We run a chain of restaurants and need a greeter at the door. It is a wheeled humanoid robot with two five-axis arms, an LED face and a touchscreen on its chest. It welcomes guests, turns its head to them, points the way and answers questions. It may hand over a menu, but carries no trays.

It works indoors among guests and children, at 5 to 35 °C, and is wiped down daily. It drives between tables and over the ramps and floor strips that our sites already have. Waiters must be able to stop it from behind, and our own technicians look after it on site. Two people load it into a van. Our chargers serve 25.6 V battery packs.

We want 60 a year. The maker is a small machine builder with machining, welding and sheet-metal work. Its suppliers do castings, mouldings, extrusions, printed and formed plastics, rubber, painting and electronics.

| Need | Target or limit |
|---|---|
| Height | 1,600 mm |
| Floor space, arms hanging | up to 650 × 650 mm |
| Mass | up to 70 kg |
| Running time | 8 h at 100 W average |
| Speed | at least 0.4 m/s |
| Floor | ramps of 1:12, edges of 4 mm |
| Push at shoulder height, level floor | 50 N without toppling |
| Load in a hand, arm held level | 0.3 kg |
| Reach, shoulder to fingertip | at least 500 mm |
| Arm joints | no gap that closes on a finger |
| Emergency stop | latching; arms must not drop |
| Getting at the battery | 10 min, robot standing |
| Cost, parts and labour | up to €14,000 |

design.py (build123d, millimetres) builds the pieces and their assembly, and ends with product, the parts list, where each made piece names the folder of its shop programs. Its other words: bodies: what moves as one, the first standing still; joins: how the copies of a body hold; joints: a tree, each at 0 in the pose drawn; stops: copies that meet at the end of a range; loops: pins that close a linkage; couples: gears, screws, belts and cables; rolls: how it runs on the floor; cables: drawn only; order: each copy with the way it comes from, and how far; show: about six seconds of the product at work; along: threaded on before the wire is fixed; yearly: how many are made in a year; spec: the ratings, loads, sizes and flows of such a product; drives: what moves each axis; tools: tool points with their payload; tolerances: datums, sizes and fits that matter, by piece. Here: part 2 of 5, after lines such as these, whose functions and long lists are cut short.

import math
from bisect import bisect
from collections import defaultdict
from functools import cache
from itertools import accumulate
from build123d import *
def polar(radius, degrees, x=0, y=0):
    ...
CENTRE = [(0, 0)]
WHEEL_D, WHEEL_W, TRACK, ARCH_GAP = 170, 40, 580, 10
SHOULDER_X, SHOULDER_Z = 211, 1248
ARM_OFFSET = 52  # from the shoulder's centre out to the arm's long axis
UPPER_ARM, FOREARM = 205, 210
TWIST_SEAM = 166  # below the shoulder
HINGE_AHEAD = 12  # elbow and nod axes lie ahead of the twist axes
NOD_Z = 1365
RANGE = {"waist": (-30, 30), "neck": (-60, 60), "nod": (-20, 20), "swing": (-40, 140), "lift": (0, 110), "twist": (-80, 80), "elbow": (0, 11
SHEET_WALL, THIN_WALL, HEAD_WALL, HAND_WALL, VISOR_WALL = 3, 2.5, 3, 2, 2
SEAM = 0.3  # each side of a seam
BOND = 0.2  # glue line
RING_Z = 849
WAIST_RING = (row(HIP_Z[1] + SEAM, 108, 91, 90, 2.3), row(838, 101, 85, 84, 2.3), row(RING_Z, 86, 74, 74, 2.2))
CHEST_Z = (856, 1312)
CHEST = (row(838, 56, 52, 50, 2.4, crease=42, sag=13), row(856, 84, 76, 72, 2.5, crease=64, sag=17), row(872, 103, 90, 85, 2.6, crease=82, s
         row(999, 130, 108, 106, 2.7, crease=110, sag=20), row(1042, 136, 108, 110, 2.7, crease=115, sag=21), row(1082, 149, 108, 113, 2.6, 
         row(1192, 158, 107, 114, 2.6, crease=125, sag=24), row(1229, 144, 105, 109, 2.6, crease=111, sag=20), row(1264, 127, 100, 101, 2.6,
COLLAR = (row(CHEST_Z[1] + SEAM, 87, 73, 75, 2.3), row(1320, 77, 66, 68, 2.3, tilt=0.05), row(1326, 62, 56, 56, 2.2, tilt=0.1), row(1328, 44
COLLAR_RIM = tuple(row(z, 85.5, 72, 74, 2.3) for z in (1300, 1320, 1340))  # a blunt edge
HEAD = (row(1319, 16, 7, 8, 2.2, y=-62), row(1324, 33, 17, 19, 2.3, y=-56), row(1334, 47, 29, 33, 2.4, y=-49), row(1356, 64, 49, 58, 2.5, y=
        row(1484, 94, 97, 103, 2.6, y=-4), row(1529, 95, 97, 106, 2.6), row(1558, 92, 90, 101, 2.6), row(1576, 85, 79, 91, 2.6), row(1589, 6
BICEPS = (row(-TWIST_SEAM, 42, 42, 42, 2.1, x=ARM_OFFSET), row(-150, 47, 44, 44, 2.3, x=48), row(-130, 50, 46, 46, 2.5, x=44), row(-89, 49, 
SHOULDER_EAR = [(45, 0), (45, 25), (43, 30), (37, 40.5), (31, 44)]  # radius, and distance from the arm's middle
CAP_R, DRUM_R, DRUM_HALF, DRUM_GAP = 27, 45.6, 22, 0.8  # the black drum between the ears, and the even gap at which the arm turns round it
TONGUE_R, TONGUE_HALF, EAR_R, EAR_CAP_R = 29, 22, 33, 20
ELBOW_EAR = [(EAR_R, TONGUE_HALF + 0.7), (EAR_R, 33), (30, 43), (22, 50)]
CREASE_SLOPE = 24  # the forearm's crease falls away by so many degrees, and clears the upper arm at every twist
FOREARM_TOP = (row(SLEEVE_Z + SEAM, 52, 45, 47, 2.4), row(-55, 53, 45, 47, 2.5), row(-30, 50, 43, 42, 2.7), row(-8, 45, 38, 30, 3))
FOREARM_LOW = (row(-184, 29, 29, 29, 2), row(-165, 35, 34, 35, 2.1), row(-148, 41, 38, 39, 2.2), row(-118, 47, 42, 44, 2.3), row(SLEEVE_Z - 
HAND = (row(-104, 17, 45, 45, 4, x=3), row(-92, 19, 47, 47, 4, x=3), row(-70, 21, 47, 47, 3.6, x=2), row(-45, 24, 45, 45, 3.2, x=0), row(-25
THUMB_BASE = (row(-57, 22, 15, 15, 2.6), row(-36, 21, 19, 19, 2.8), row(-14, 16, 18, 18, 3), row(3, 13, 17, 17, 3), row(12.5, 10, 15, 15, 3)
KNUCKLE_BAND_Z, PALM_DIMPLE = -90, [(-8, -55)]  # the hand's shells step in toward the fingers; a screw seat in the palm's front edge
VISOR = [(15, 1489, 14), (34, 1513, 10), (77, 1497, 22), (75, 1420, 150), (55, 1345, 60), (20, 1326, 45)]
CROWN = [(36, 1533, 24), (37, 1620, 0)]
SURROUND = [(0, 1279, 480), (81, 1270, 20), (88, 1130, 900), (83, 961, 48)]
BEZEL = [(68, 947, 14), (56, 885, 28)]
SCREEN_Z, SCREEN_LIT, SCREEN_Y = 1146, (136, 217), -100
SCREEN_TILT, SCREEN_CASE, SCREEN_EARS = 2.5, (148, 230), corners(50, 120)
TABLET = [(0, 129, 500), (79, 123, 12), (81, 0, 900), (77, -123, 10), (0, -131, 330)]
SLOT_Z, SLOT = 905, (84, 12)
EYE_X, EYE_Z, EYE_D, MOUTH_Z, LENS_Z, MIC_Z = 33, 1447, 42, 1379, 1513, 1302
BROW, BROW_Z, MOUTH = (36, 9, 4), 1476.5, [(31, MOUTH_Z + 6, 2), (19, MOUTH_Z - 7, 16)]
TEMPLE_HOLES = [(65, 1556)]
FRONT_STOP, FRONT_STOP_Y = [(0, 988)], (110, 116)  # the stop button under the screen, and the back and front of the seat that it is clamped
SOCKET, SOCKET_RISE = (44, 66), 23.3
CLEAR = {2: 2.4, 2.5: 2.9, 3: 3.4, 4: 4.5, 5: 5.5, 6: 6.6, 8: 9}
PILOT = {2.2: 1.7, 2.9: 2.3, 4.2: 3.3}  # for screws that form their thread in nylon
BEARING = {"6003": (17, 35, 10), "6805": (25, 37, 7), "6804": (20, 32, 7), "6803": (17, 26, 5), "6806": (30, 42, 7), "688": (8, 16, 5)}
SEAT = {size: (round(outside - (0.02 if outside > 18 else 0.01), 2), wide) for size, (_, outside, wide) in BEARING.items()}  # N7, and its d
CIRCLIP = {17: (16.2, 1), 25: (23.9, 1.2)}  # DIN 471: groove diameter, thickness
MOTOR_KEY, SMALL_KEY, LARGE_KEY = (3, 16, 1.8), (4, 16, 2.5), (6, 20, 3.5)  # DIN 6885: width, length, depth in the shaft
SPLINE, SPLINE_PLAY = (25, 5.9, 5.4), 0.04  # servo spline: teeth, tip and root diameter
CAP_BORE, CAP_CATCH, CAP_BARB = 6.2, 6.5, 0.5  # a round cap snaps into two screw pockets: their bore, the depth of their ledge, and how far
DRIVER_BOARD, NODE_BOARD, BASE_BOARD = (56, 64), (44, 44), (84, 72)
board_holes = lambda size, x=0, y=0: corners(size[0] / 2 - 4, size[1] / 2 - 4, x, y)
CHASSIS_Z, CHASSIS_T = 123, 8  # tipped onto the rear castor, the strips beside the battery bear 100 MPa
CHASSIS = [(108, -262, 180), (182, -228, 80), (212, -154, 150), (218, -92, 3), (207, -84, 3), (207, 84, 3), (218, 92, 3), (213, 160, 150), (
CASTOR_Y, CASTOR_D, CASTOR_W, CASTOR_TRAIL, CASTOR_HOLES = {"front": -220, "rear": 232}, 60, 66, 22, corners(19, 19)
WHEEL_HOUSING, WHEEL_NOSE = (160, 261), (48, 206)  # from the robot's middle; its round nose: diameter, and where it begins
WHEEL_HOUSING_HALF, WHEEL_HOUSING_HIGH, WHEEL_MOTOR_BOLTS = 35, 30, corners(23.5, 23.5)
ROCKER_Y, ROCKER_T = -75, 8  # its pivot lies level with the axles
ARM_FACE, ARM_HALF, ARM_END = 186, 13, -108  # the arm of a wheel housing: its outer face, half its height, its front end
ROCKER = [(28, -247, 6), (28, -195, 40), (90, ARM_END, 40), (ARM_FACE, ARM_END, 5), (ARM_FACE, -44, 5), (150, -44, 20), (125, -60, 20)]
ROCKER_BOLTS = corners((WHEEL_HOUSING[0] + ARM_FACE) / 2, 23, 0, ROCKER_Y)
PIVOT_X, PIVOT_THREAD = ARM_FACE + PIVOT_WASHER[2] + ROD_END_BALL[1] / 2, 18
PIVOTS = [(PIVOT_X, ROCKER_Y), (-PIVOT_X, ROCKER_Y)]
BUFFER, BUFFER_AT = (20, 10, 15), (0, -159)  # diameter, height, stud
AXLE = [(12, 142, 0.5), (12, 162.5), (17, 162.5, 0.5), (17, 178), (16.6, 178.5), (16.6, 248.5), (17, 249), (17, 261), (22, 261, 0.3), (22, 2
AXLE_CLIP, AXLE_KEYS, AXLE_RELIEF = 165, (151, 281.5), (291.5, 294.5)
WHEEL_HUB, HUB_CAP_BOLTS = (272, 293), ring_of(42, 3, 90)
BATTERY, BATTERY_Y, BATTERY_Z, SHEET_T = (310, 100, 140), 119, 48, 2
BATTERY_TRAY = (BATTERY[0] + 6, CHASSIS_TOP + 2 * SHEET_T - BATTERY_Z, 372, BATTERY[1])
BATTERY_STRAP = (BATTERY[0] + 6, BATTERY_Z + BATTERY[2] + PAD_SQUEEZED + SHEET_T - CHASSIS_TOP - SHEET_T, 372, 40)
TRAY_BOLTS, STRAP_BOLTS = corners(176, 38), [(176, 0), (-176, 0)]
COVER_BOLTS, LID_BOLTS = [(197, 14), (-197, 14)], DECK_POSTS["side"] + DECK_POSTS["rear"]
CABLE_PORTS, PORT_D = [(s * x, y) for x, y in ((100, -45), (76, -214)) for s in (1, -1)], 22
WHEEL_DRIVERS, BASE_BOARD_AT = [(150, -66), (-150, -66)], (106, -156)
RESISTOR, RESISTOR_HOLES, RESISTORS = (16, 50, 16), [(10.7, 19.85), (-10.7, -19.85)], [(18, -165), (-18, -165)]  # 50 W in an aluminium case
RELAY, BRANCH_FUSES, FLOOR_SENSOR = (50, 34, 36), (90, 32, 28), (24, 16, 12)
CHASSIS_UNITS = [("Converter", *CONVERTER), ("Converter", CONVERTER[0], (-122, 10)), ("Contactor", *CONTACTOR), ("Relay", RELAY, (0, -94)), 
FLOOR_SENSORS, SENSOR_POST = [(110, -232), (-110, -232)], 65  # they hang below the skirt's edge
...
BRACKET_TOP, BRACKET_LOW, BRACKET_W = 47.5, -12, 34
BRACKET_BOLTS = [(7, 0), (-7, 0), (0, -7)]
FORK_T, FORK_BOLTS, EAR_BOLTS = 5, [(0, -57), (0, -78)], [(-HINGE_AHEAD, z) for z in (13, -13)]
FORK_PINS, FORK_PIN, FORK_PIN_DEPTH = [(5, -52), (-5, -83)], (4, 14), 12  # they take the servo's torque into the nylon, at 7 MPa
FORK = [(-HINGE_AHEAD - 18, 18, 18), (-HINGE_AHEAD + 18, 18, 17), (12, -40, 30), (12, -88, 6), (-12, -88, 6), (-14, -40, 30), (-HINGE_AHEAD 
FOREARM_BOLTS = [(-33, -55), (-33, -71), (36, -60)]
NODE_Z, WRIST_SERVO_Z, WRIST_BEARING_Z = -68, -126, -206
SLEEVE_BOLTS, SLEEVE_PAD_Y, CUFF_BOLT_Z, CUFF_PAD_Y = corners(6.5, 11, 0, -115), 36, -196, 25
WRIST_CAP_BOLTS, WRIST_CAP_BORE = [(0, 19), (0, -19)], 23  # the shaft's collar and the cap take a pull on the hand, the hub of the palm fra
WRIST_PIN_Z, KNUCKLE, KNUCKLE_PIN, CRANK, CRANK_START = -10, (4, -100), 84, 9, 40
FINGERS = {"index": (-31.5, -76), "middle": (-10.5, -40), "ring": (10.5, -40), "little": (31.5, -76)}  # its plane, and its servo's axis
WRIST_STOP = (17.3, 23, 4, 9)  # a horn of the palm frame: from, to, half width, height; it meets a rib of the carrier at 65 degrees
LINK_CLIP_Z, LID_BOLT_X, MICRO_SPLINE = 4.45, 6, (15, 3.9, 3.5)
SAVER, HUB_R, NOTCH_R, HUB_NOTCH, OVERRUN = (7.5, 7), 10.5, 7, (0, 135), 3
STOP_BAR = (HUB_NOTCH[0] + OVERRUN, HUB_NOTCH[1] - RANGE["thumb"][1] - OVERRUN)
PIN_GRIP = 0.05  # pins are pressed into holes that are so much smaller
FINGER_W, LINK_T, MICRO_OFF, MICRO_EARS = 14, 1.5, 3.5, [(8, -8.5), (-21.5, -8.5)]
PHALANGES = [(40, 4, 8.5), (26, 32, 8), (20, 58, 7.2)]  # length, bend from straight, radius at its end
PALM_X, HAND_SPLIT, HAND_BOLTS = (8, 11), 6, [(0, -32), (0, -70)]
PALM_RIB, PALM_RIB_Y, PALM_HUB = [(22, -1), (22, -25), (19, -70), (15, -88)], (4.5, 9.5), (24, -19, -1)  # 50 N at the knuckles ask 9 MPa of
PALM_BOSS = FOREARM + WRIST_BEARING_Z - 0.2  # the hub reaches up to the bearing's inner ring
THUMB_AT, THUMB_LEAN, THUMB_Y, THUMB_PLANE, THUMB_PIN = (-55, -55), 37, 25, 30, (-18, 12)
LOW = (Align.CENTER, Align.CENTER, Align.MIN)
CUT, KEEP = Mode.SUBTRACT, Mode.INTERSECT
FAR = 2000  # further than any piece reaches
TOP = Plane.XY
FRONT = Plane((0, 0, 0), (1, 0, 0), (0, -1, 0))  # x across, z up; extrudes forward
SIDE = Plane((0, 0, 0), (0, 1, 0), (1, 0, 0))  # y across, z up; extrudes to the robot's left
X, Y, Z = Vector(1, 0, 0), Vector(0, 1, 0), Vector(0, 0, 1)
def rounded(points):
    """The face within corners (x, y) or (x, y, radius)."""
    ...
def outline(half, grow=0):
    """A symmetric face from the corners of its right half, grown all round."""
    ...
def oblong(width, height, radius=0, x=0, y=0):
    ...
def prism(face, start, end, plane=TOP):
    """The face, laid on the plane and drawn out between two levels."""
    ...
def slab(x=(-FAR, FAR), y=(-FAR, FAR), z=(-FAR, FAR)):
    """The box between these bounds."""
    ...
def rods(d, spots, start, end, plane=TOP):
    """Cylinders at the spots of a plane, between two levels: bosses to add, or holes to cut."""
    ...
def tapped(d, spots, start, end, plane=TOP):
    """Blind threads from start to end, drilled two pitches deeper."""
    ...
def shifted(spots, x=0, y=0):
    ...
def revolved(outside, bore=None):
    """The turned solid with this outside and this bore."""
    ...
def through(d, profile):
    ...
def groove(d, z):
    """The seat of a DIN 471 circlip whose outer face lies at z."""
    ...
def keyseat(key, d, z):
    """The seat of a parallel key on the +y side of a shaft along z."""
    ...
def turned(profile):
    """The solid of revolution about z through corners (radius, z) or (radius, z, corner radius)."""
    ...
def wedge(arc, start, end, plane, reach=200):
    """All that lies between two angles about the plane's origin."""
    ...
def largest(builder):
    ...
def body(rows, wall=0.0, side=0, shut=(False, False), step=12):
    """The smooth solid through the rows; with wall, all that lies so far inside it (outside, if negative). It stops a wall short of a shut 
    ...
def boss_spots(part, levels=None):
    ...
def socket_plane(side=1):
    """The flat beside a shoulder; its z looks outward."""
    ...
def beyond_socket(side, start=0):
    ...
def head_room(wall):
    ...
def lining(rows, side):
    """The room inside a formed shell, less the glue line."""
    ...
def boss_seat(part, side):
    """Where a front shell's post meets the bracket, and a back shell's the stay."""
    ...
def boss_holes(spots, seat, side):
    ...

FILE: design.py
def make_waist_ring():
    with BuildPart() as ring:
        add(body(WAIST_RING, step=5))
        add(body(WAIST_RING, THIN_WALL, 0, (False, True), 5), mode=CUT)
        add(rods(12, RING_LEGS, TURNTABLE_Z, 840))
        add([Pos(x, y, 840) * Cone(6, 4, 3, align=LOW, mode=Mode.PRIVATE) for x, y in RING_LEGS])
        add([prism(oblong(2 * RING_LEGS[0][0], 4, 0, 0, s * RING_LEGS[0][1]), 815, 843) for s in (1, -1)])
        add([prism(oblong(40, 4, 0, 0, s * RING_LEGS[0][1]), 843, RING_Z - 1) for s in (1, -1)])
        add([*rods(100, CENTRE, 830, 860), *rods(PILOT[4.2], RING_LEGS, TURNTABLE_Z, TURNTABLE_Z + 14)], mode=CUT)
    return ring.part


def make_waist_neck():
    with BuildPart() as neck:
        add(turned([(66, RING_Z + 1), (60, RING_Z + 10, 10), (58, TORSO_Z), (38, TORSO_Z), (38, TORSO_Z - 3), (55.5, TORSO_Z - 3), (57.5, RING_Z + 9, 10), (63, RING_Z + 1)]))
        add(rods(8, WAIST_NECK_BOLTS, TORSO_Z - 10, TORSO_Z))
        add(rods(PILOT[2.9], WAIST_NECK_BOLTS, TORSO_Z - 10, TORSO_Z), mode=CUT)
    return neck.part


SCREEN = Plane(FRONT.offset(-SCREEN_Y).location * Pos(0, SCREEN_Z) * Rot(-SCREEN_TILT, 0, 0))


def chest_insert(window, ears=()):
    """A plug that fills a window of the chest, with a flange that is bonded behind the shell."""
    with BuildPart() as insert:
        add([prism(face, 60, 200, FRONT) for face in (outline(window, 6), *ears)])
        add(lining(CHEST, -1), mode=KEEP)
        add(prism(outline(window, -0.4), 60, 200, FRONT) & body(CHEST, 0.4, -1))
        add(body(CHEST, SHEET_WALL + THIN_WALL, -1), mode=CUT)
    return insert.part


def make_screen_surround():
    spots, seat = boss_spots("chest"), boss_seat("chest", -1)
    with BuildPart() as surround:
        add(chest_insert(SURROUND, [oblong(2 * CHEST_BOSS_X + 20, 22, 8, 0, z) for z in BOSS_Z["chest"]]))
        add(Compound(rods(BOSS_D, spots, seat, 200, FRONT)) & body(CHEST, SHEET_WALL + 1, -1))
        add(prism(outline(TABLET), -11, 0, SCREEN))
        add(prism(outline(TABLET, -3), 0, 30, SCREEN), mode=CUT)
        add([prism(oblong(SCREEN_LIT[0] + 0.6, SCREEN_LIT[1] + 0.6, 1), -5, 5, SCREEN), prism(oblong(SCREEN_CASE[0] + 0.6, SCREEN_CASE[1] + 0.6, 2), -30, -2, SCREEN)], mode=CUT)
        add([prism(oblong(13, 20, 0, *spot), -30, -11, SCREEN) for spot in SCREEN_EARS], mode=CUT)
        add([*rods(PILOT[2.2], SCREEN_EARS, -11, -3, SCREEN), *boss_holes(spots, seat, -1)], mode=CUT)
        add(rods(46, FRONT_STOP, 103, FRONT_STOP_Y[1], FRONT))  # seat of the stop button
        add([*rods(40, FRONT_STOP, 80, FRONT_STOP_Y[0], FRONT), *rods(22.3, FRONT_STOP, 80, 120, FRONT)], mode=CUT)
    return largest(surround)


def make_sensor_bezel():
    nose = oblong(112, 34, 17, 0, SLOT_Z + 1)
    with BuildPart() as bezel:
        add(chest_insert(BEZEL))
        add(prism(outline(BEZEL, -1.5), 92, 200, FRONT) & body(CHEST, 4, -1))
        loft([FRONT.offset(y) * outline(BEZEL, grow) for y, grow in ((95, -11), (108, -2.5))], ruled=True, mode=CUT)
        loft([FRONT.offset(y) * face for y, face in ((88, nose), (99, nose), (103, oblong(102, 25, 12.5, 0, SLOT_Z + 1)))], ruled=True)
        add(prism(oblong(SLOT[0] + 0.6, SLOT[1] + 0.6, SLOT[1] / 2 + 0.3, 0, SLOT_Z), 80, 120, FRONT), mode=CUT)
        add([slab((-56, 56), (-88, -60), (SLOT_Z - 13, SLOT_Z + 13)), *rods(PILOT[2.2], [(x, SLOT_Z) for x in (50, -50)], 88, 96, FRONT)], mode=CUT)
    return largest(bezel)


def make_shoulder_socket():
    """The black flat beside either shoulder, on the nose of the swing housing."""
    axis, plane = [(0, SHOULDER_Z)], socket_plane()
    with BuildPart() as socket:
        for depth, lip in ((0, 0), (2, 3.5)):  # the lip lies behind the shells
            with BuildSketch(plane.offset(-depth)):
                with Locations((0, SOCKET_RISE)):
                    Ellipse(SOCKET[0] + lip, SOCKET[1] + lip)
            extrude(amount=-2)
        add([*rods(62, axis, 118, 150, SIDE), *rods(52, axis, 100, 150, SIDE)])
        add(beyond_socket(1), mode=CUT)
        add(rods(46.3, axis, 90, 150, SIDE), mode=CUT)
    return socket.part


def make_neck_collar():
    well = [(0, 1300), (53, 1300), (67, 1313), (95, 1332), (0, 1332)]
    with BuildPart() as collar:
        add(body(COLLAR, step=6) & body(COLLAR_RIM))
        add(turned([(0, 1298), (54, 1298), (69.3, CHEST_Z[1]), (69.3, CHEST_Z[1] + 1), (0, CHEST_Z[1] + 1)]) & slab(y=(-FAR, -28)))
        add(rods(10, COLLAR_BOLTS, NECK_TOP, CHEST_Z[1] + 1))
        add(turned(well) & slab(y=(-FAR, -30)), mode=CUT)  # the chin dips into it
        add(turned([(0, NECK_TOP), (41, NECK_TOP), (41, 1315), (71, 1316.5), (90, 1340), (0, 1340)]) & slab(y=(-FAR, 16)), mode=CUT)
        add(rods(116, CENTRE, NECK_TOP, 1340)[0] & slab(y=(-FAR, -14)), mode=CUT)
        add([*rods(82, CENTRE, NECK_TOP, 1340), *rods(CLEAR[3], COLLAR_BOLTS, 1300, 1340), *rods(6.5, COLLAR_BOLTS, NECK_TOP + 3, 1340)], mode=CUT)
    return collar.part


def make_neck_cover():
    with BuildPart() as cover:
        add([*rods(64, [(0, -8)], 1313, 1343), slab((-6, 6), (-39, -33.5), (NECK_TOP + 0.4, 1313))])  # with the stop lug
        add([*rods(60, [(0, -8)], 1316, 1343), *rods(33.8, CENTRE, 1300, 1343), wedge((15, 165), 1300, 1343, TOP) - rods(40, CENTRE, 1300, 1343)[0]], mode=CUT)  # it turns clear of the head's leads
    return cover.part


# ---------------------------------------------------------------- head
def crown_zone(grow=0):
    return prism(outline(CROWN, grow), -60, 200, FRONT) - slab(y=(0, FAR), z=(0, 1575))


@cache
def make_head_left():
    with BuildPart() as shell:
        add(body(HEAD))
        add(prism(oblong(66, 116, 30, -4, 1468), 60, 200, SIDE) & body(HEAD, -1.5))  # ear panel
        add(slab(x=(SEAM, FAR)), mode=KEEP)
        add(head_room(HEAD_WALL), mode=CUT)
        add(Compound(rods(11, HEAD_BOLTS, HEAD_BOLT_X, 200, SIDE)) & head_room(1))
        add(crown_zone() - head_room(1.6), mode=CUT)
        add(prism(outline(VISOR), 55, 200, FRONT), mode=CUT)
        add(FRONT.location * Pos(0, LENS_Z) * turned([(0, 80), (9.3, 80), (9.3, 96.6), (19, 99.5), (19, 105), (0, 105)]), mode=CUT)
        add(rods(2.5, TEMPLE_HOLES, 40, 200, FRONT), mode=CUT)
        add(prism(oblong(72, 130, 24, 0, 7), 1300, 1360), mode=CUT)  # for the neck
        add([*rods(CLEAR[3], HEAD_BOLTS, 0, 200, SIDE), *rods(6.5, HEAD_BOLTS, HEAD_BOLT_X + 2.5, 200, SIDE)], mode=CUT)
    return largest(shell)


def make_head_right():
    return mirror(make_head_left(), Plane.YZ)


def make_crown():
    with BuildPart() as crown:
        add(body(HEAD, -0.3))
        add(crown_zone(-0.3) & slab(y=(-FAR, 59.6)), mode=KEEP)
        add(head_room(1.6 - BOND), mode=CUT)
    return largest(crown)


def matrices():
    """The faces of the two eyes' and the mouth's LED matrices, each with its columns and rows."""
    eyes = [(Plane(Pos(s * EYE_X, EYE_Y, EYE_Z + EYE_RISE) * Rot(0, 0, s * EYE_TURN) * FRONT.location), EYE_LEDS) for s in (1, -1)]
    return [*eyes, (Plane(Pos(0, MOUTH_Y, MOUTH_Z) * FRONT.location), MOUTH_LEDS)]


def matrix_outline(leds, grow=0.0):
    return oblong(*[count * LED_PITCH + 2 * grow for count in leds])


def nod_lug():
    """Its foot lies flat on the bracket's rear leg when the head is tipped back to the stop; the head's leads then keep their room."""
    foot = [polar(-BRACKET_LOW, 90 - NOD_STOP, *polar(y, -NOD_STOP, -HINGE_AHEAD, NOD_Z)) for y in NOD_LUG_Y]
    return rounded([*foot, *[(y, FACE_FLOOR_Z) for y in reversed(FACE_BLOCK_Y)]])


def make_face_frame():
    """The black mask behind the visor, open where eyes, brows and mouth light, and all that ties it to the fork."""
    eyes, openings = [(EYE_X, EYE_Z), (-EYE_X, EYE_Z)], [outline(MOUTH), *[oblong(*BROW, x, BROW_Z) for x in (EYE_X, -EYE_X)]]
    fork, pins = [[(y, NOD_Z - z) for y, z in spots] for spots in (FORK_BOLTS, FORK_PINS)]
    board = board_holes(NODE_BOARD, 0, NOD_Z - NODE_Z)
    with BuildPart() as inner:
        add([slab((-HORN_TOP, HORN_TOP), FACE_BLOCK_Y, (FACE_FLOOR_Z, 1484)), slab((-22, 22), (-120, 0), (FACE_FLOOR_Z, 1414)), slab((-2, 2), (CAMERA_Y, 0), (FACE_FLOOR_Z, 1525)), slab((-2, 2), (-120, 0), (FACE_FLOOR_Z, 1480))])
        add([slab((-18, 18), (CAMERA_Y, CAMERA_Y + 8), (LENS_Z - 12, LENS_Z + 12)), *rods(10, HEAD_BOLTS, -HEAD_BOLT_X, HEAD_BOLT_X, SIDE), *rods(7, board, 0, -13, FRONT)])
        add([prism(matrix_outline(leds, 2), -MATRIX_T, 40, plane) for plane, leds in matrices()])
        add([prism(nod_lug(), *[s * x for x in NOD_LUG_X], SIDE) for s in (1, -1)])
        add(head_room(HEAD_WALL + 1.2), mode=KEEP)
    with BuildPart() as frame:
        add(head_room(HEAD_WALL + BOND))
        add(prism(outline(VISOR, 2), 60, 200, FRONT) & slab(z=(VISOR[-1][1] + 1, FAR)), mode=KEEP)
        add(head_room(HEAD_WALL + BOND + 2), mode=CUT)
        add(inner.part)
        add(prism(oblong(62, 28, 14, 0, 1345), 60, 200, FRONT) - head_room(HEAD_WALL + 1), mode=CUT)  # oval on the chin
        add([*rods(EYE_D, eyes, 70, 200, FRONT), *[prism(face, 70, 200, FRONT) for face in openings]], mode=CUT)
        add([prism(matrix_outline(leds, 0.2), -MATRIX_T - 1, 0, plane) for plane, leds in matrices()], mode=CUT)
        add(rods(FORK_PIN[0] - PIN_GRIP, pins, -HORN_TOP, FORK_PIN_DEPTH - HORN_TOP, SIDE), mode=CUT)
        add([slab((-14, 14), (-10, 6), (1418, 1468)), *rods(PILOT[2.9], fork, -HORN_TOP, HORN_TOP, SIDE), *rods(PILOT[2.2], board, 0, -13, FRONT)], mode=CUT)
        add([hole for s in (1, -1) for hole in rods(PILOT[2.9], HEAD_BOLTS, s * HEAD_BOLT_X, s * (HEAD_BOLT_X - 10), SIDE)], mode=CUT)
        add(rods(PILOT[2.2], shifted(CAMERA_BOLTS, 0, LENS_Z), -CAMERA_Y, -CAMERA_Y - 8, FRONT), mode=CUT)
    return largest(frame)


# ---------------------------------------------------------------- covers of the arm
def ear(profile, wall=0.0):
    """A round cheek about z, or the room in it."""
    return turned([(0, profile[0][1] - wall), (profile[0][0] - wall, profile[0][1] - wall), *[(r - wall, h - wall * (k > 0), 4) for k, (r, h) in enumerate(profile[1:-1])], (profile[-1][0] - wall / 2, profile[-1][1] - wall), (0, profile[-1][1] - wall)])


def cap_pockets(spots, seat, face, plane):
    """Screw pockets from the seat out through the face, with a ledge for the barbs of a cap."""
    return [*rods(CLEAR[3], spots, 0, face, plane), *rods(CAP_BORE, spots, seat, face + 10, plane), *rods(CAP_BORE + 2 * CAP_BARB + 0.4, spots, seat, face - CAP_CATCH + 0.05, plane)]


def biceps_half(boss):
    """The half on -y, which wraps the drum at an even gap. boss: where the cap's two bosses begin, from the arm's middle."""
    seats = [(ARM_OFFSET + TWIST_BLOCK_HALF, [(-BICEPS_BOLT[0], BICEPS_BOLT[1])]), (TIE_X[1], [(-BICEPS_BOLT[0], TIE_Z)])]
    with BuildPart() as shell:
        add(body(BICEPS))
        add(FRONT.location * ear([(SHOULDER_EAR[0][0], -2), *SHOULDER_EAR[1:]]))
        add(slab(y=(-FAR, -SEAM / 2)), mode=KEEP)
        add(body(BICEPS, THIN_WALL), mode=CUT)
        add(FRONT.location * ear(SHOULDER_EAR, THIN_WALL), mode=CUT)
        add(rods(2 * (DRUM_R + DRUM_GAP), CENTRE, -1, DRUM_HALF + DRUM_GAP, FRONT), mode=CUT)
        add(rods(11, SHELL_BOLTS, boss, SHOULDER_EAR[-1][1] - 1, FRONT))
        add(cap_pockets(SHELL_BOLTS, LIFT_OUT + 3, SHOULDER_EAR[-1][1], FRONT), mode=CUT)
        for seat, spot in seats:
            add(rods(9, spot, seat, 200, SIDE)[0] & body(BICEPS, 1))
            add([*rods(CLEAR[3], spot, seat, 200, SIDE), *rods(6.2, spot, seat + 3, 200, SIDE)], mode=CUT)
    return largest(shell)


def make_biceps_front():
    return biceps_half(LIFT_OUT)


def make_biceps_back():
    return mirror(biceps_half(1 - ACTUATOR[0][1]), Plane.XZ)


def round_cap(radius, height, pegs):
    """Its split pegs bend by under 3%, and their barbs slope both ways; about 20 N push it on and 35 N lever it off."""
    stem, barb = CAP_BORE / 2 - 0.2, CAP_BORE / 2 + CAP_BARB
    peg = turned([(0, 0), (stem, 0), (stem, 0.2 - CAP_CATCH), (barb, -CAP_CATCH - CAP_BARB), (barb, -CAP_CATCH - 0.8), (stem - 0.3, -9), (0, -9)])
    with BuildPart() as cap:
        add(turned([(0, 0), (radius, 0), (radius - 0.5, height / 2, 1.2), (radius * 0.7, height - 0.6, 30), (0, height)]))
        add([Pos(*spot) * (peg & slab((s * 1.5, s * 5), (-1.6, 1.6))) for spot in pegs for s in (1, -1)])
    return cap.part


def make_shoulder_cap():
    return round_cap(CAP_R, 6, SHELL_BOLTS)


def make_elbow_cap():
    return round_cap(EAR_CAP_R, 5, shifted(EAR_BOLTS, HINGE_AHEAD))


def tongue(wall=0.0):
    r, y, top = TONGUE_R - wall, -HINGE_AHEAD, UPPER_ARM - TWIST_SEAM - 1 + wall
    profile = rounded([(y - r, top), (y - r, -r, r), (y + r, -r, r), (y + r, 8 + wall / 3, 20), (41 - wall, top - wall), (41 - wall, top + 0.01)])
    return prism(profile, wall * 0.8 - TONGUE_HALF, TONGUE_HALF - wall * 0.8, SIDE) & rods(83 - 2 * wall, CENTRE, -50, 50)[0]


TONGUE_BOLTS = [(x, -along) for along, x in SERVO_SIDE if along > -10]


def elbow_cover(side):
    top, leg = UPPER_ARM - TWIST_SEAM - 1, HINGE_AHEAD - side * (BRACKET_HALF + SHEET_T)
    with BuildPart() as cover:
        add([tongue(), *rods(83, CENTRE, top - 2.5, top)])
        add(tongue(THIN_WALL), mode=CUT)
        add(Compound(rods(7, TONGUE_BOLTS, leg, -side * 60, FRONT)) & tongue(1))
        add(slab(y=(side * SEAM / 2 - HINGE_AHEAD, side * FAR)), mode=KEEP)
        add([*rods(25, [(-HINGE_AHEAD, 0)], -50, 50, SIDE), *rods(CLEAR[2.5], TONGUE_BOLTS, leg, -side * 60, FRONT), *rods(5.2, TONGUE_BOLTS, leg - side * 3.5, -side * 60, FRONT)], mode=CUT)
        if side > 0:
            add(slab((-4, 4), (-6, 40), (-40, -3)), mode=CUT)  # the cable's way
    return largest(cover)


def make_elbow_front():
    return elbow_cover(-1)


def make_elbow_back():
    return elbow_cover(1)


def bent_elbow(points):
    """A side outline of the upper arm, as the forearm sees it with the elbow fully bent."""
    return Rot(0, 0, RANGE["elbow"][1]) * rounded(points)

@cache
def forearm_half(pockets):
    """The half on +x; the one toward the body carries the screw pockets."""
    hinge = Plane(SIDE.location * Pos(-HINGE_AHEAD, 0))
    upper = lambda grow: prism(bent_elbow([(-31.5 - grow, 34.5 - grow), (80, 34.5 - grow), (80, 120), polar(95, 90 + CREASE_SLOPE, -31.5 - grow, 34.5 - grow)]), -70, 70, hinge)
    middle = lambda grow: prism(bent_elbow([(-30.2 - grow, 5), (80, 5), (80, 120), (-30.2 - grow, 120)]), -5, TONGUE_HALF + (0.1 if grow else 0.7), hinge)
    with BuildPart() as room:
        add([body(FOREARM_TOP, THIN_WALL, 0, (False, True)), hinge.location * ear(ELBOW_EAR, THIN_WALL)])
        add([upper(THIN_WALL), middle(THIN_WALL)], mode=CUT)
    with BuildPart() as half:
        add([body(FOREARM_TOP), hinge.location * ear(ELBOW_EAR)])
        add(slab(x=(SEAM / 2, FAR)), mode=KEEP)
        add(room.part, mode=CUT)
        add(Compound(rods(9, FOREARM_BOLTS, 0, 60, SIDE)) & body(FOREARM_TOP, 1))
        add(rods(11, EAR_BOLTS, HORN_TOP + FORK_T, ELBOW_EAR[-1][1] - 1, SIDE))
        add([upper(0), middle(0), *rods(2 * TONGUE_R + 3, CENTRE, -5, TONGUE_HALF + 0.7, hinge), slab((-5, HORN_TOP + FORK_T + 0.3), (-33, 16), (-30, 30)) & rods(60, CENTRE, -5, 60, hinge)[0]], mode=CUT)
        add(rods(2 * TONGUE_R + 13, CENTRE, -5, 4, hinge)[0] & slab(y=(0, FAR)), mode=CUT)  # the cable's way when the elbow is bent
        add(prism(Face(rounded(FORK).outer_wire().offset_2d(0.4)), 0, HORN_TOP + FORK_T, SIDE), mode=CUT)
        add(cap_pockets(EAR_BOLTS, HORN_TOP + FORK_T + 3.5, ELBOW_EAR[-1][1], SIDE), mode=CUT)
        if pockets:
            add([*rods(CLEAR[3], FOREARM_BOLTS, 0, 60, SIDE), *rods(6.2, FOREARM_BOLTS, 3, 60, SIDE)], mode=CUT)
        else:
            add(rods(PILOT[2.9], FOREARM_BOLTS, 0, 9, SIDE), mode=CUT)
    return largest(half)


def make_left_forearm_outer():
    return forearm_half(False)


def make_left_forearm_inner():
    return mirror(forearm_half(True), Plane.YZ)


def make_right_forearm_outer():
    return mirror(forearm_half(False), Plane.YZ)


def make_right_forearm_inner():
    return forearm_half(True)


def make_sleeve():
    cuff, bolt = 1 - FOREARM, [(0, CUFF_BOLT_Z)]
    with BuildPart() as sleeve:
        add(body(FOREARM_LOW))
        add(Compound([slab(z=(z - 0.6, z + 0.6)) for z in (-146, -163)]) - body(FOREARM_LOW, 0.8), mode=CUT)  # two rings
        add(turned([(0, -181), (27, -181), (33, -184, 1.5), (32, -190, 4), (29.5, -194, 6), (28.5, cuff), (0, cuff)]))
        add([body(FOREARM_LOW, THIN_WALL), *rods(52, CENTRE, -FOREARM, -176)], mode=CUT)
        add([slab((-12, 12), (-60, -SLEEVE_PAD_Y), (-132, -98)) & body(FOREARM_LOW, 1), *rods(13, bolt, CUFF_PAD_Y + 0.4, 31, FRONT), *rods(8, bolt, CUFF_PAD_Y, 28, FRONT)])
        add([*rods(CLEAR[3], SLEEVE_BOLTS + bolt, 0, 60, FRONT), *rods(6, SLEEVE_BOLTS, SLEEVE_PAD_Y + 2.5, 60, FRONT), *rods(6.5, bolt, CUFF_PAD_Y + 2.5, 60, FRONT)], mode=CUT)
    return sleeve.part


# ---------------------------------------------------------------- hand, drawn as the left one
THUMB = Plane((THUMB_AT[0], 0, THUMB_AT[1]), (-math.cos(math.radians(THUMB_LEAN)), 0, -math.sin(math.radians(THUMB_LEAN))), -Y)  # x out along the thumb's base, y down


def thumb_base():
    return Plane(THUMB.origin - Y * THUMB_Y, THUMB.y_dir, THUMB.x_dir).location * body(THUMB_BASE)


def thumb_knuckle(mirrored=1):
    """The thumb is hung and driven like an outer finger: z runs from its knuckle up the base, and x to the upper side."""
    return Plane(THUMB.origin - Y * mirrored * THUMB_PLANE, -THUMB.y_dir, -THUMB.x_dir).location


SHORT_REACH, LANE = FINGERS["index"][1] - KNUCKLE[1], FINGER_W / 2 + 0.3
THUMB_BOLTS = [(v - MICRO_OFF, SHORT_REACH - u) for u, v in MICRO_EARS]


def thumb_pocket(grow=0.0):
    """The bay of the thumb and its servo, open toward the upper side."""
    side = LANE + grow
    return thumb_knuckle() * prism(rounded([(side, -20), (side, 49.5 + grow), (-20.8 - grow, 49.5 + grow), (-20.8 - grow, 12 - grow), (-side, 12 - grow), (-side, -20)]), -0.5, 40, SIDE)


def hub_room():
    """What a digit's hub sweeps about its knuckle; it leaves the stop bar standing."""
    return rods(2 * HUB_R + 0.8, CENTRE, -LANE, LANE, FRONT)[0] - (wedge(STOP_BAR, -LANE, LANE, FRONT) - rods(2 * NOTCH_R + 0.8, CENTRE, -LANE, LANE, FRONT)[0])


@cache
def hand_skin(side):
    """side 1: the back of the hand; -1: the palm, with the base of the thumb."""
    with BuildPart() as skin:
        add(body(HAND, step=10))
        add(Compound([slab(z=(-FAR, KNUCKLE_BAND_Z)), *rods(4, PALM_DIMPLE, 30, 60, FRONT)]) - body(HAND, 0.8, step=10), mode=CUT)
        if side < 0:
            add(thumb_base())
        add(slab(x=(HAND_SPLIT + side * SEAM / 2, side * FAR)), mode=KEEP)
        add(body(HAND, HAND_WALL, step=10), mode=CUT)
    return skin.part


@cache
def hand_shell(side):
    knuckle = thumb_knuckle()
    with BuildPart() as shell:
        add(hand_skin(side))
        add(Compound(rods(8, HAND_BOLTS, PALM_X[side > 0], side * 40, SIDE)) & body(HAND, 1, step=10))
        if side > 0:
            add([*rods(CLEAR[3], HAND_BOLTS, 0, 40, SIDE), *rods(6.2, HAND_BOLTS, PALM_X[1] + 2.5, 40, SIDE)], mode=CUT)
        else:
            add([*rods(PILOT[2.9], HAND_BOLTS, PALM_X[0], -4, SIDE), slab((-40, -2), (-40.5, 40.5), (-120, -87))], mode=CUT)
            add(knuckle * slab((-9, 0), (-17, -7), (30, 49)))  # carries the servo's inner ear
            servo, link, thumb = slab((-4.3, 0), (-20.8, -3.2), (18.7, 42.8)), slab((-12.6, 0), (-3.3, LANE), (0, 37)), slab((-40, 0), (-LANE, LANE), (-20, 13))
            holes = [*rods(PILOT[2.2], THUMB_BOLTS, -8.5, 0, SIDE), *rods(3 - PIN_GRIP, CENTRE, -30, 30, FRONT)]
            add([thumb_pocket(), *[knuckle * room for room in (servo, link, thumb, *holes)]], mode=CUT)
    return largest(shell)


@cache
def make_left_thumb_lid():
    """It clamps the servo's ears, and ends in the thumb's stop bar."""
    knuckle = thumb_knuckle()
    with BuildPart() as lid:
        add([hand_skin(-1), knuckle * rods(7, THUMB_BOLTS[1:], 0, 13, SIDE)[0]])
        add(thumb_pocket(-BOND), mode=KEEP)
        add([knuckle * room for room in (slab(x=(-FAR, 4.4)), hub_room(), wedge((-90, STOP_BAR[0]), -LANE, LANE, FRONT))], mode=CUT)
        add([knuckle * boss for boss in rods(5, THUMB_BOLTS, 0.5, 5, SIDE)])
        add([knuckle * hole for hole in (*rods(2.5, THUMB_BOLTS, 0, 40, SIDE), *rods(4.6, THUMB_BOLTS, LID_BOLT_X, 40, SIDE))], mode=CUT)
    return largest(lid)


def make_right_thumb_lid():
    return mirror(make_left_thumb_lid(), Plane.XZ)


def make_hand_back():
    return hand_shell(1)


def make_left_palm():
    return hand_shell(-1)


def make_right_palm():
    return mirror(hand_shell(-1), Plane.XZ)


def lever_pin():
    return polar(CRANK, 180 + CRANK_START)


def digit(joints, start):
    """About its knuckle, pointing down, and curling toward -x: joints (x, z, radius) on tapering bones, from a notched hub with a lever."""
    half = FINGER_W / 2
    bones = [Solid.make_cone(a[2] - 0.9, b[2] - 0.7, way.length, Plane((a[0], 0, a[1]), z_dir=way)) for a, b in zip([start, *joints], joints) for way in [Vector(b[0] - a[0], 0, b[1] - a[1])]]
    with BuildPart() as piece:
        add(rods(2 * HUB_R, CENTRE, -half, half, FRONT))
        add(wedge(HUB_NOTCH, -half, half, FRONT), mode=CUT)
        add([*rods(2 * NOTCH_R, CENTRE, -half, half, FRONT), slab((-7, 7), (-half, half), (-14, -1)), *rods(7, [lever_pin()], -6, 6, FRONT)])
        add(bones + [Pos(x, 0, z) * Rot(90, 0, 0) * Solid.make_sphere(r) for x, z, r in joints])
        add(prism(rounded([(-3, 12), (-20, 12), (-20, -11), (-3, -11)]), -LINK_T / 2 - 0.3, LINK_T / 2 + 0.3, FRONT), mode=CUT)  # slot for the link
        add([*rods(3.2, CENTRE, -10, 10, FRONT), *rods(2 - PIN_GRIP, [lever_pin()], -10, 10, FRONT)], mode=CUT)
    return piece.part


def make_finger():
    spots = list(accumulate(PHALANGES, lambda p, q: polar(q[0], -90 - q[1], *p[:2]) + (q[2],), initial=(0, 0)))[1:]
    return digit([(-0.6, -17, 9), *spots], (0, -6, 7.6))


def make_thumb():
    return digit([(0, -22, 8.6), (0, -40, 8)], (0, -13, 7.6))


def servo_side(y):
    """The way that a finger's servo looks: outer servos lie inward of their finger, inner ones outward."""
    return math.copysign(1, y) * (1 if abs(y) > 20 else -1)


def make_palm_frame():
    (inner, outer, half, high), (hub, low, top), (near, far) = WRIST_STOP, PALM_HUB, PALM_RIB_Y
    lugs = [(-42, -38.8), (-24.2, -17.8), (-3.2, 3.2), (17.8, 24.2), (38.8, 42)]
    ears = [(y - servo_side(y) * (MICRO_OFF - v), z - u) for y, z in FINGERS.values() for u, v in MICRO_EARS]
    rib, (back, end) = rounded([(PALM_X[0], top), *PALM_RIB, (PALM_X[0], PALM_RIB[-1][1])]), PALM_RIB[-1]
    with BuildPart() as frame:
        add(prism(outline([(10, -4), (27, -12, 4), (33, -45, 20), (41, -70, 20), (41, -91)]), *PALM_X, SIDE))
        add([*rods(hub, CENTRE, low, top), *rods(19.5, CENTRE, top, PALM_BOSS), slab((0, PALM_RIB[0][0]), (-far, far), (low, top)), slab((inner, outer), (-half, half), (-9, high))])
        add([prism(rib, s * near, s * far, FRONT) for s in (1, -1)])
        add(prism(rounded([KNUCKLE, polar(HUB_R + 0.5, STOP_BAR[0], *KNUCKLE), (back, end), (PALM_X[1], end + 6), (PALM_X[0], end)]), -37, 37, FRONT))  # the fingers' stop bar
        add([Pos(KNUCKLE[0], y, KNUCKLE[1]) * hub_room() for y, _ in FINGERS.values()], mode=CUT)
        for start, stop in lugs:
            add([*rods(12, [KNUCKLE], start, stop, FRONT), slab((KNUCKLE[0] - 1, KNUCKLE[0] + 6), (start, stop), (KNUCKLE[1], end))])
        add([prism(oblong(7, 5.4, 0, *spot), KNUCKLE[0] + 0.5, PALM_X[1], SIDE) for spot in ears])
        add([*rods(16, CENTRE, low - 1, 10), *rods(3 - PIN_GRIP, [(0, WRIST_PIN_Z), KNUCKLE], -50, 50, FRONT)], mode=CUT)
        add([*rods(PILOT[2.2], ears, 0, 20, SIDE), *rods(CLEAR[3], HAND_BOLTS, 0, 20, SIDE)], mode=CUT)
    return frame.part


def finger_link(length):
    with BuildPart() as link:
        with BuildSketch():
            SlotCenterToCenter(length, 5)
            with Locations((length / 2, 0), (-length / 2, 0)):
                Circle(1.1, mode=CUT)
        extrude(amount=LINK_T)
    return link.part


def make_short_link():
    return finger_link(SHORT_REACH)


def make_long_link():
    return finger_link(FINGERS["middle"][1] - KNUCKLE[1])


def make_wrist_carrier():
    """Between the fork plates: it holds the hand board, the wrist servo and its bearing."""
    top, half = WRIST_SERVO_Z + 2 * SMALL_SERVO[3], POCKET_HALF
    board, side = board_holes(NODE_BOARD, 0, NODE_Z), [(-x, WRIST_SERVO_Z - z) for x, z in SMALL_SERVO_SIDE]
    with BuildPart() as carrier:
        add([slab((-HORN_TOP, HORN_TOP), (-10, 10), (top, -46)), slab((-POCKET_OUT, POCKET_OUT), (-14, 32), (WRIST_SERVO_Z - 4, top + 1))])
        add([slab((-11, 11), (-SLEEVE_PAD_Y, -12), (-131, -99)), *rods(33, CENTRE, WRIST_BEARING_Z, WRIST_SERVO_Z - 3), *rods(7, board, 0, -13, FRONT), *rods(8, [(0, CUFF_BOLT_Z)], 0, CUFF_PAD_Y, FRONT)])
        add(slab((-3.5, 3.5), (-WRIST_STOP[1], WRIST_STOP[1]), (WRIST_BEARING_Z, CUFF_BOLT_Z)))  # stop ribs
        add([slab((-half, half), (-SMALL_SERVO[1] - 0.3, 50), (WRIST_SERVO_Z - 0.2, top + 0.2)), slab((-7, 7), (0, 50), (WRIST_SERVO_Z - 7, WRIST_SERVO_Z)), slab((-13, 13), (-10, 6), (-84, -52))], mode=CUT)
        add([*rods(22, CENTRE, WRIST_BEARING_Z, WRIST_SERVO_Z), *rods(SEAT["6803"][0], CENTRE, WRIST_BEARING_Z, WRIST_BEARING_Z + BEARING["6803"][2])], mode=CUT)
        add([*rods(PILOT[2.9], FORK_BOLTS, -30, 30, SIDE), *rods(CLEAR[2.5], side, -30, 30, SIDE), *rods(PILOT[2.2], board, 0, -13, FRONT)], mode=CUT)
        add([*rods(FORK_PIN[0] - PIN_GRIP, FORK_PINS, HORN_TOP - FORK_PIN_DEPTH, HORN_TOP, SIDE), *rods(PILOT[2.9], WRIST_CAP_BOLTS, WRIST_BEARING_Z, WRIST_BEARING_Z + 8.4)], mode=CUT)
        add([*rods(PILOT[2.9], SLEEVE_BOLTS, SLEEVE_PAD_Y - 10, 50, FRONT), *rods(PILOT[2.9], [(0, CUFF_BOLT_Z)], CUFF_PAD_Y - 9, 50, FRONT)], mode=CUT)
    return carrier.part


def make_neck_cradle():
    """Hangs the neck servo under the neck plate."""
    half, low = POCKET_HALF, NECK_SERVO_Z - 2 * SMALL_SERVO[3]
    with BuildPart() as cradle:
        add([slab((-POCKET_OUT, POCKET_OUT), (-33, 16), (low - 3, NECK_SERVO_Z)), *[slab((s * half, s * 28), (y - 4, y + 4), (FRAME_Z[1] - 12, FRAME_Z[1])) for s in (1, -1) for y in (14, -18)]])
        add(slab((-half, half), (-50, 50), (low - 0.2, FRAME_Z[1])), mode=CUT)
        add([*rods(CLEAR[2.5], [(x, NECK_SERVO_Z + z) for x, z in SMALL_SERVO_SIDE], -30, 30, SIDE), *rods(PILOT[2.9], CRADLE_BOLTS, FRAME_Z[1] - 12, FRAME_Z[1])], mode=CUT)
    return cradle.part


def make_hub_cap():
    """On the wheel's axis, z from the robot's middle."""
    face = TRACK / 2 + WHEEL_W / 2
    with BuildPart() as cap:
        add(turned([(0, face + 3), (22, face + 3, 30), (56, face, 20), (64, face - 4), (64, face - 7), (55, face - 2.5, 20), (22, face + 0.5, 30), (0, face + 0.5)]))
        add(rods(10, HUB_CAP_BOLTS, WHEEL_HUB[1], face))
        add([Rot(0, 0, a) * prism(oblong(22, 16, 7, 42), face - 10, face + 5) for a in (30, 150, 270)], mode=CUT)
        add([*rods(CLEAR[3], HUB_CAP_BOLTS, 0, 400), *rods(6.5, HUB_CAP_BOLTS, WHEEL_HUB[1] + 3, 400)], mode=CUT)
    return cap.part


def plate(face, thickness, holes=(), windows=()):
    """A flat piece on z = 0; holes: (diameter, spots)."""
    with BuildPart() as flat:
        with BuildSketch():
            add(face)
            for window in windows:
                add(window, mode=CUT)
            for d, spots in holes:
                with Locations(*spots):
                    Circle(d / 2, mode=CUT)
        extrude(amount=thickness)
    return flat.part


def disc(d):
    return Face(Wire.make_circle(d / 2))


def slots(spots, angle):
    """Holes for M4 that let a belt be tightened."""
    return [Pos(*spot) * Rot(0, 0, angle) * oblong(CLEAR[4] + 3, CLEAR[4], CLEAR[4] / 2) for spot in spots]


def hat(size, holes, windows=()):
    """A hat section of sheet: flanges on z = 0, the crown above."""
    (inside, high, wide, long), t = size, SHEET_T
    half = [(wide / 2, 0), (wide / 2, t), (inside / 2 + t, t, t), (inside / 2 + t, high, 2 * t)]
    under = [(inside / 2, high - t, t), (inside / 2, 0, 2 * t)]
    flip = lambda points: [(-p[0], *p[1:]) for p in points[::-1]]
    with BuildPart() as bent:
        with BuildSketch(FRONT):
            add(rounded(half + flip(half) + flip(under) + under))
        extrude(amount=long / 2, both=True)
        add([hole for d, spots in holes for hole in rods(d, spots, 0, high)] + [prism(window, 0, high) for window in windows], mode=CUT)
    return bent.part


def make_chassis():
    boards = [hole for spot in WHEEL_DRIVERS for hole in board_holes(DRIVER_BOARD, *spot)] + board_holes(BASE_BOARD, *BASE_BOARD_AT)
    units = [hole for _, size, spot in CHASSIS_UNITS for hole in ear_holes(size, *spot)]
    resistors = [hole for spot in RESISTORS for hole in shifted(RESISTOR_HOLES, *spot)]
    sensors = [hole for spot in FLOOR_SENSORS for hole in ear_holes(FLOOR_SENSOR, *spot)]
    holes = [(CLEAR[8], FOOT_BOLTS + PIVOTS), (CLEAR[5], shifted(CASTOR_HOLES, 0, CASTOR_Y["rear"])), (CLEAR[4], sensors), (PORT_D, CABLE_PORTS)]
    threads = [(3, boards + resistors), (4, units + LID_BOLTS + COVER_BOLTS), (5, shifted(TRAY_BOLTS + STRAP_BOLTS, 0, BATTERY_Y))]
    return plate(outline(CHASSIS), CHASSIS_T, holes + threads, [oblong(BATTERY_TRAY[0] + 2 * SHEET_T + 6, BATTERY[1] + 4, 5, 0, BATTERY_Y)])


def make_rocker():
    return plate(outline(ROCKER), ROCKER_T, [(CLEAR[6], ROCKER_BOLTS), (CLEAR[5], shifted(CASTOR_HOLES, 0, CASTOR_Y["front"])), (6, [BUFFER_AT])])


def make_battery_tray():
    return hat(BATTERY_TRAY, [(CLEAR[5], TRAY_BOLTS + STRAP_BOLTS)])


def make_battery_strap():
    return hat(BATTERY_STRAP, [(CLEAR[5], STRAP_BOLTS)])


def make_power_panel():
    return hat(POWER_PANEL, [(CLEAR[4], PANEL_BOLTS), (22.3, [ISOLATOR_AT]), (16.2, [CHARGER_AT])])


def make_stop_bracket():
    keyed = [Pos(*spot) * (disc(22.3) + oblong(3.2, 4, 0.5, 0, 10.95)).face() for spot in RELEASE_AT.values()]
    return hat(STOP_BRACKET, [(CLEAR[4], STOP_BOLTS), (22.3, [STOP_AT])], keyed)  # IEC 60947-5-1 panel holes


ARM_BOLTS = [(y, x) for x, y in ROCKER_BOLTS if x > 0]


def wheel_housing_outline(arm=False):
    half, high = WHEEL_HOUSING_HALF, WHEEL_HOUSING_HIGH
    upper = [(half, high, 6), (-half, high, 6), *[(-half, ARM_HALF, 9), (ARM_END, ARM_HALF, 3)] * arm]
    return rounded(upper + [(x, -y, r) for x, y, r in upper[::-1]])


def make_wheel_housing():
    """z along the axle from the robot's middle; it is the same above and below, so one piece serves both sides."""
    (inner, outer), (seat, wide) = WHEEL_HOUSING, SEAT["6003"]
    with BuildPart() as housing:
        add([prism(wheel_housing_outline(True), inner, ARM_FACE), prism(wheel_housing_outline(), ARM_FACE, WHEEL_NOSE[1]), *rods(WHEEL_NOSE[0], CENTRE, WHEEL_NOSE[1], outer)])
        add(revolved([(40, inner), (40, inner + 3), (seat, inner + 3), (seat, AXLE_CLIP + 1 + wide), (30, AXLE_CLIP + 1 + wide), (30, outer - wide), (seat, outer - wide), (seat, outer)]), mode=CUT)
        chamfer([edge for edge in housing.edges().filter_by(GeomType.CIRCLE) if edge.radius > 17 and round(edge.arc_center.Z) in WHEEL_HOUSING], 0.4)
        add([*tapped(5, WHEEL_MOTOR_BOLTS, inner, inner + 10), *tapped(8, [(ROCKER_Y, 0)], ARM_FACE, ARM_FACE - PIVOT_THREAD), *rods(6, ARM_BOLTS, -ARM_HALF, ARM_HALF, FRONT)], mode=CUT)
    return housing.part


def make_wheel_axle():
    with BuildPart() as axle:
        add(revolved(AXLE))
        add([groove(17, AXLE_CLIP), keyseat(SMALL_KEY, 12, AXLE_KEYS[0]), keyseat(SMALL_KEY, 15, AXLE_KEYS[1])], mode=CUT)
        add(turned([(4, AXLE_RELIEF[0]), (6, AXLE_RELIEF[0]), (6, AXLE_RELIEF[1]), (4, AXLE_RELIEF[1])]), mode=CUT)  # thread relief
    return axle.part


def make_spine():
    with BuildPart() as tube:
        with BuildSketch(TOP.offset(SPINE_Z[0])):
            RectangleRounded(SPINE, SPINE, 2 * SPINE_WALL)
            RectangleRounded(SPINE - 2 * SPINE_WALL, SPINE - 2 * SPINE_WALL, SPINE_WALL, mode=CUT)
        extrude(amount=SPINE_Z[1] - SPINE_Z[0])
        add(rods(SPINE_PORT_D, [(0, z) for z in SPINE_PORTS], 0, -SPINE, FRONT), mode=CUT)
    return tube.part


def make_spine_foot():
    return plate(oblong(FOOT_SIDE, FOOT_SIDE, 10), FLANGE_T, [(CLEAR[8], FOOT_BOLTS), (30, CENTRE)])


def make_spine_head():
    return plate(disc(HEAD_FLANGE_D), FLANGE_T, [(5, TURNTABLE_OUT), (40, CENTRE)])


def make_spine_pad():
    """Gives the power panel and the fuse block a full thread."""
    return plate(oblong(POWER_PANEL[2], 20, 4), FLANGE_T, [(4, PANEL_BOLTS + ear_holes(FUSE_BLOCK))])


def make_cover_bracket():
    return plate(oblong(2 * BOSS_X + 18, 20, 4), BRACKET_T, [(CLEAR[4], [(BOSS_X, 0), (-BOSS_X, 0)])])


WAIST_POSTS = [(BELT_CENTRES - u, v) for u, v in MOTOR_POSTS]
WAIST_READER = [(-x, y) for x, y in reader_holes(WAIST_ENCODER[1])]


def make_waist_plate():
    holes = [(92, CENTRE), (46, [(BELT_CENTRES, 0)]), (CLEAR[5], TURNTABLE_OUT), (CLEAR[4], RING_LEGS + WAIST_READER), (WAIST_PORT_D, WAIST_PORTS)]
    threads = [(3, board_holes(DRIVER_BOARD, *WAIST_DRIVER_AT)), (4, [(AMPLIFIER[1][0] + y, x) for x, y in ear_holes(AMPLIFIER[0])])]
    return plate(outline([(56, -72, 14), (128, -34, 14), (128, 34, 14), (56, 72, 14)]), WAIST_PLATE_T, holes + threads, slots(WAIST_POSTS, 0))


def make_motor_plate():
    """Both plates of a cage; the bearing and the posts go in from above."""
    (seat, wide), (spigot, deep), top = SEAT["6803"], CAGE_SPIGOT, MOTOR_PLATE_T
    hull = sorted([*MOTOR_POSTS, (17, 12), (17, -12)], key=lambda spot: math.atan2(spot[1], spot[0]))
    with BuildPart() as side:
        add(plate(Face(rounded(hull).outer_wire().offset_2d(CAGE_RIM)), top, [(25, CENTRE), (CLEAR[4], MOTOR_BOLTS + MOTOR_POSTS)]))
        add([*rods(seat, CENTRE, top - wide, top), *rods(spigot, MOTOR_POSTS[:2], top - deep - 0.5, top), *rods(spigot + 0.5, MOTOR_POSTS[2:], top - deep - 0.5, top)], mode=CUT)
        chamfer([edge for edge in side.edges().group_by(Axis.Z)[-1].filter_by(GeomType.CIRCLE) if edge.is_closed and edge.radius > 12], 0.4)
    return side.part


def cage_post_profile():
    (d, long), spigot, deep = CAGE_POST, CAGE_SPIGOT[0] - 0.05, CAGE_SPIGOT[1]
    return [(spigot, -deep, 0.4), (spigot, 0), (d, 0), (d, long), (spigot, long), (spigot, long + deep, 0.4)]


def make_cage_post():
    profile = cage_post_profile()
    low, high = profile[0][1], profile[-1][1]
    with BuildPart() as post:
        add(revolved(profile))
        add([*tapped(4, CENTRE, low, low + CAGE_THREAD), *tapped(4, CENTRE, high, high - CAGE_THREAD)], mode=CUT)
    return post.part


def make_pinion_shaft():
    """It slides onto the motor's keyed shaft; the small pulley is pressed on against its collar."""
    with BuildPart() as shaft:
        add(revolved(PINION_SHAFT, PINION_BORE))
        add(keyway(MOTOR_KEY, 10, PINION_BORE[0][1], PINION_BORE[1][1]), mode=CUT)
    return shaft.part


def make_waist_hub():
    with BuildPart() as hub:
        add(revolved(WAIST_HUB, through(WAIST_BORE, WAIST_HUB)))
        add([*rods(CLEAR[5], TURNTABLE_IN, 720, 740), *tapped(6, HUB_BOLTS, TORSO_Z, TORSO_Z - 14), keyseat(LARGE_KEY, 50, WAIST_PULLEY_Z + PULLEY_L / 2)], mode=CUT)
    return hub.part


def make_waist_stop():
    """Turns with the hub; a sleeve on the fixed ring stands in each notch."""
    bore, root, rim, thick, half = WAIST_STOP
    with BuildPart() as stop:
        add(plate(disc(rim), thick, [(bore, CENTRE), (CLEAR[5], TURNTABLE_IN)]))
        add([wedge((middle - half, middle + half), 0, thick, TOP) - rods(root, CENTRE, 0, thick)[0] for middle in (22.5, 202.5)], mode=CUT)
    return stop.part


frame_bolts = lambda ys: [(s * (FRAME_X + FRAME_T / 2), y) for s in (1, -1) for y in ys]


def make_torso_base():
    return plate(oblong(2 * (FRAME_X + FRAME_T), 2 * FRAME_Y - 4, 8), FRAME_T, [(WAIST_BORE, CENTRE), (CLEAR[6], HUB_BOLTS), (CLEAR[4], frame_bolts(FRAME_FOOT_Y)), (CLEAR[3], WAIST_NECK_BOLTS)])


def make_side_plate():
    """x is the robot's y, and y its height; both sides take the same plate."""
    (low, high), (motor_y, motor_z) = FRAME_Z, SWING_MOTOR
    face = outline([(FRAME_Y, low), (FRAME_Y, 1240, 20), (52, 1275, 20), (26, high)])
    windows = [oblong(80, 45, 22.5, 17.5 - motor_y, motor_z), oblong(84, 84, 12, 0, 952), oblong(84, 84, 12, 0, 1056), *slots(swing_posts, 90 - BELT_LEAN)]
    holes = [(44, [(0, SHOULDER_Z)]), (CLEAR[5], shifted(HOUSING_BOLTS, 0, SHOULDER_Z)), (4, shifted(reader_holes(SWING_ENCODER[1]), 0, SHOULDER_Z) + ear_holes(BRANCH_FUSES, 0, BRANCH_FUSES_Z))]
    edge = lambda values: [(v, FRAME_T / 2) for v in values]
    with BuildPart() as side:
        add(plate(face, FRAME_T, holes, windows))
        for s in (1, -1):
            add(tapped(4, edge([*BOSS_Z["chest"], *TRAY_Z, *[STOP_Z + STOP_RISE - z for _, z in STOP_BOLTS[:2]]]), s * FRAME_Y, s * (FRAME_Y - 10), SIDE), mode=CUT)
        add([*tapped(4, edge(FRAME_FOOT_Y), -low, -low - 10, FRONT), *tapped(4, edge(FRAME_HEAD_Y), -high, 10 - high, FRONT)], mode=CUT)
    return side.part


def make_chest_bracket():
    return plate(oblong(2 * CHEST_BOSS_X + 18, 20, 4), BRACKET_T, [(CLEAR[4], [*frame_bolts([0]), (CHEST_BOSS_X, 0), (-CHEST_BOSS_X, 0)])])

def make_computer_tray():
    holes = [(CLEAR[4], frame_bolts(TRAY_Z) + [hole for fan in FANS for hole in shifted(FAN_BOLTS, *fan)]), (CLEAR[3], shifted(COMPUTER_BOLTS, 0, COMPUTER_Z)), (46, FANS)]
    return plate(oblong(2 * (FRAME_X + FRAME_T) + 6, TRAY_Z[1] - TRAY_Z[0] + 22, 6, 0, sum(TRAY_Z) / 2), TRAY_T, holes + [(3, [hole for spot in SWING_DRIVERS for hole in board_holes(DRIVER_BOARD, *spot)])])


def make_neck_plate():
    holes = [(CLEAR[4], frame_bolts(FRAME_HEAD_Y)), (CLEAR[3], CRADLE_BOLTS), (3, COLLAR_BOLTS), (WAIST_PORT_D, [NECK_PORT]), (38, CENTRE), (5 - DOWEL_GRIP, NECK_STOPS)]
    with BuildPart() as top:
        add(plate(outline([(80, -26, 8), (80, 26, 8), (30, 44, 20)]), NECK_PLATE_T, holes))
        add(rods(SEAT["6806"][0], CENTRE, NECK_PLATE_T - BEARING["6806"][2], NECK_PLATE_T), mode=CUT)
        chamfer([edge for edge in top.edges().group_by(Axis.Z)[-1].filter_by(GeomType.CIRCLE) if edge.is_closed and edge.radius > 20], 0.4)
    return top.part


def spline_points(play=0.0, spline=SPLINE):
    teeth, *sizes = spline
    return [polar((sizes[k % 2] + play) / 2, 90 + 180 * k / teeth) for k in range(2 * teeth)]


def make_neck_shaft():
    with BuildPart() as shaft:
        add(revolved(NECK_SHAFT, NECK_SHAFT_BORE))
        add(prism(rounded(spline_points(SPLINE_PLAY)), NECK_SHAFT_BORE[0][1], NECK_SHAFT_BORE[1][1]), mode=CUT)
        add(tapped(3, [(-x, y) for x, y in BRACKET_BOLTS], NECK_SHAFT[-1][1], NECK_SHAFT[-1][1] - 7), mode=CUT)
    return shaft.part


def make_swing_housing():
    with BuildPart() as housing:
        add(revolved(SWING_HOUSING, SWING_HOUSING_BORE))
        add(rods(5, HOUSING_BOLTS, HOUSING_X[0], SWING_HOUSING[3][1]), mode=CUT)
    return housing.part


def make_swing_shaft():
    with BuildPart() as shaft:
        add(revolved(SWING_SHAFT, through(SWING_BORE, SWING_SHAFT)))
        add([groove(25, SWING_PULLEY_X - CIRCLIP[25][1]), keyseat(LARGE_KEY, 25, SWING_PULLEY_X + PULLEY_L / 2), *rods(CLEAR[5], YOKE_BOLTS, SWING_FLANGE, SHOULDER_X)], mode=CUT)
    return shaft.part


def yoke_outline():
    with BuildSketch() as shape:
        Circle(DRUM_R)
        Rectangle(YOKE_BACK, 2 * YOKE_HIGH, align=(Align.MAX, Align.CENTER))
        fillet([v for v in shape.vertices() if abs(v.Y) > 1 and v.X > 1 - YOKE_BACK], 8.5)
        fillet([v for v in shape.vertices() if v.X < 1 - YOKE_BACK], 2)
    return shape.face()


def make_shoulder_yoke():
    """The drum is closed all round, so nothing opens or shuts on a finger as the arm lifts; the arm's shell stays 25 from its neck."""
    with BuildPart() as yoke:
        add(prism(yoke_outline(), -YOKE_HALF, YOKE_HALF, FRONT))
        add(rods(2 * DRUM_R, CENTRE, -DRUM_HALF, DRUM_HALF, FRONT))
        add([*rods(DRUM_BORE, CENTRE, DRUM_WEB[1], DRUM_HALF, FRONT), *rods(DRUM_BORE, CENTRE, -DRUM_HALF, DRUM_WEB[0], FRONT), *rods(WEB_BORE, CENTRE, *DRUM_WEB, FRONT)], mode=CUT)
        chamfer([edge for edge in yoke.edges().filter_by(GeomType.CIRCLE) if abs(edge.arc_center.Y) > DRUM_HALF - 1 and edge.radius < DRUM_R - 1], 0.4)
        add(rods(4, ACTUATOR_BOLTS, *DRUM_WEB, FRONT), mode=CUT)
        add([*rods(20, CENTRE, -YOKE_BACK, 2.5 - YOKE_BACK, SIDE), *rods(SWING_BORE, CENTRE, -YOKE_BACK, -33, SIDE), *tapped(5, YOKE_BOLTS, -YOKE_BACK, 9.5 - YOKE_BACK, SIDE)], mode=CUT)
    return yoke.part


def make_lift_plate():
    """On the actuator's output flange and pilot; x outward, y up the arm."""
    return plate(rounded(LIFT_PLATE), PLATE_T, [(20, CENTRE), (CLEAR[4], OUTPUT_BOLTS), (CLEAR[5], TIE_BOLTS), (3, SHELL_BOLTS)])


def make_arm_tie():
    with BuildPart() as tie:
        add(slab(TIE_X, (-PLATE_GAP, PLATE_GAP), (TIE_Z - TIE_H / 2, TIE_Z + TIE_H / 2)))
        add([hole for s, deep in TIE_THREADS for hole in tapped(5, TIE_BOLTS, s * PLATE_GAP, s * (PLATE_GAP - deep), FRONT)], mode=CUT)
        add(tapped(3, [(s * BICEPS_BOLT[0], TIE_Z) for s in (1, -1)], TIE_X[1], TIE_X[1] - 6, SIDE), mode=CUT)
    return tie.part
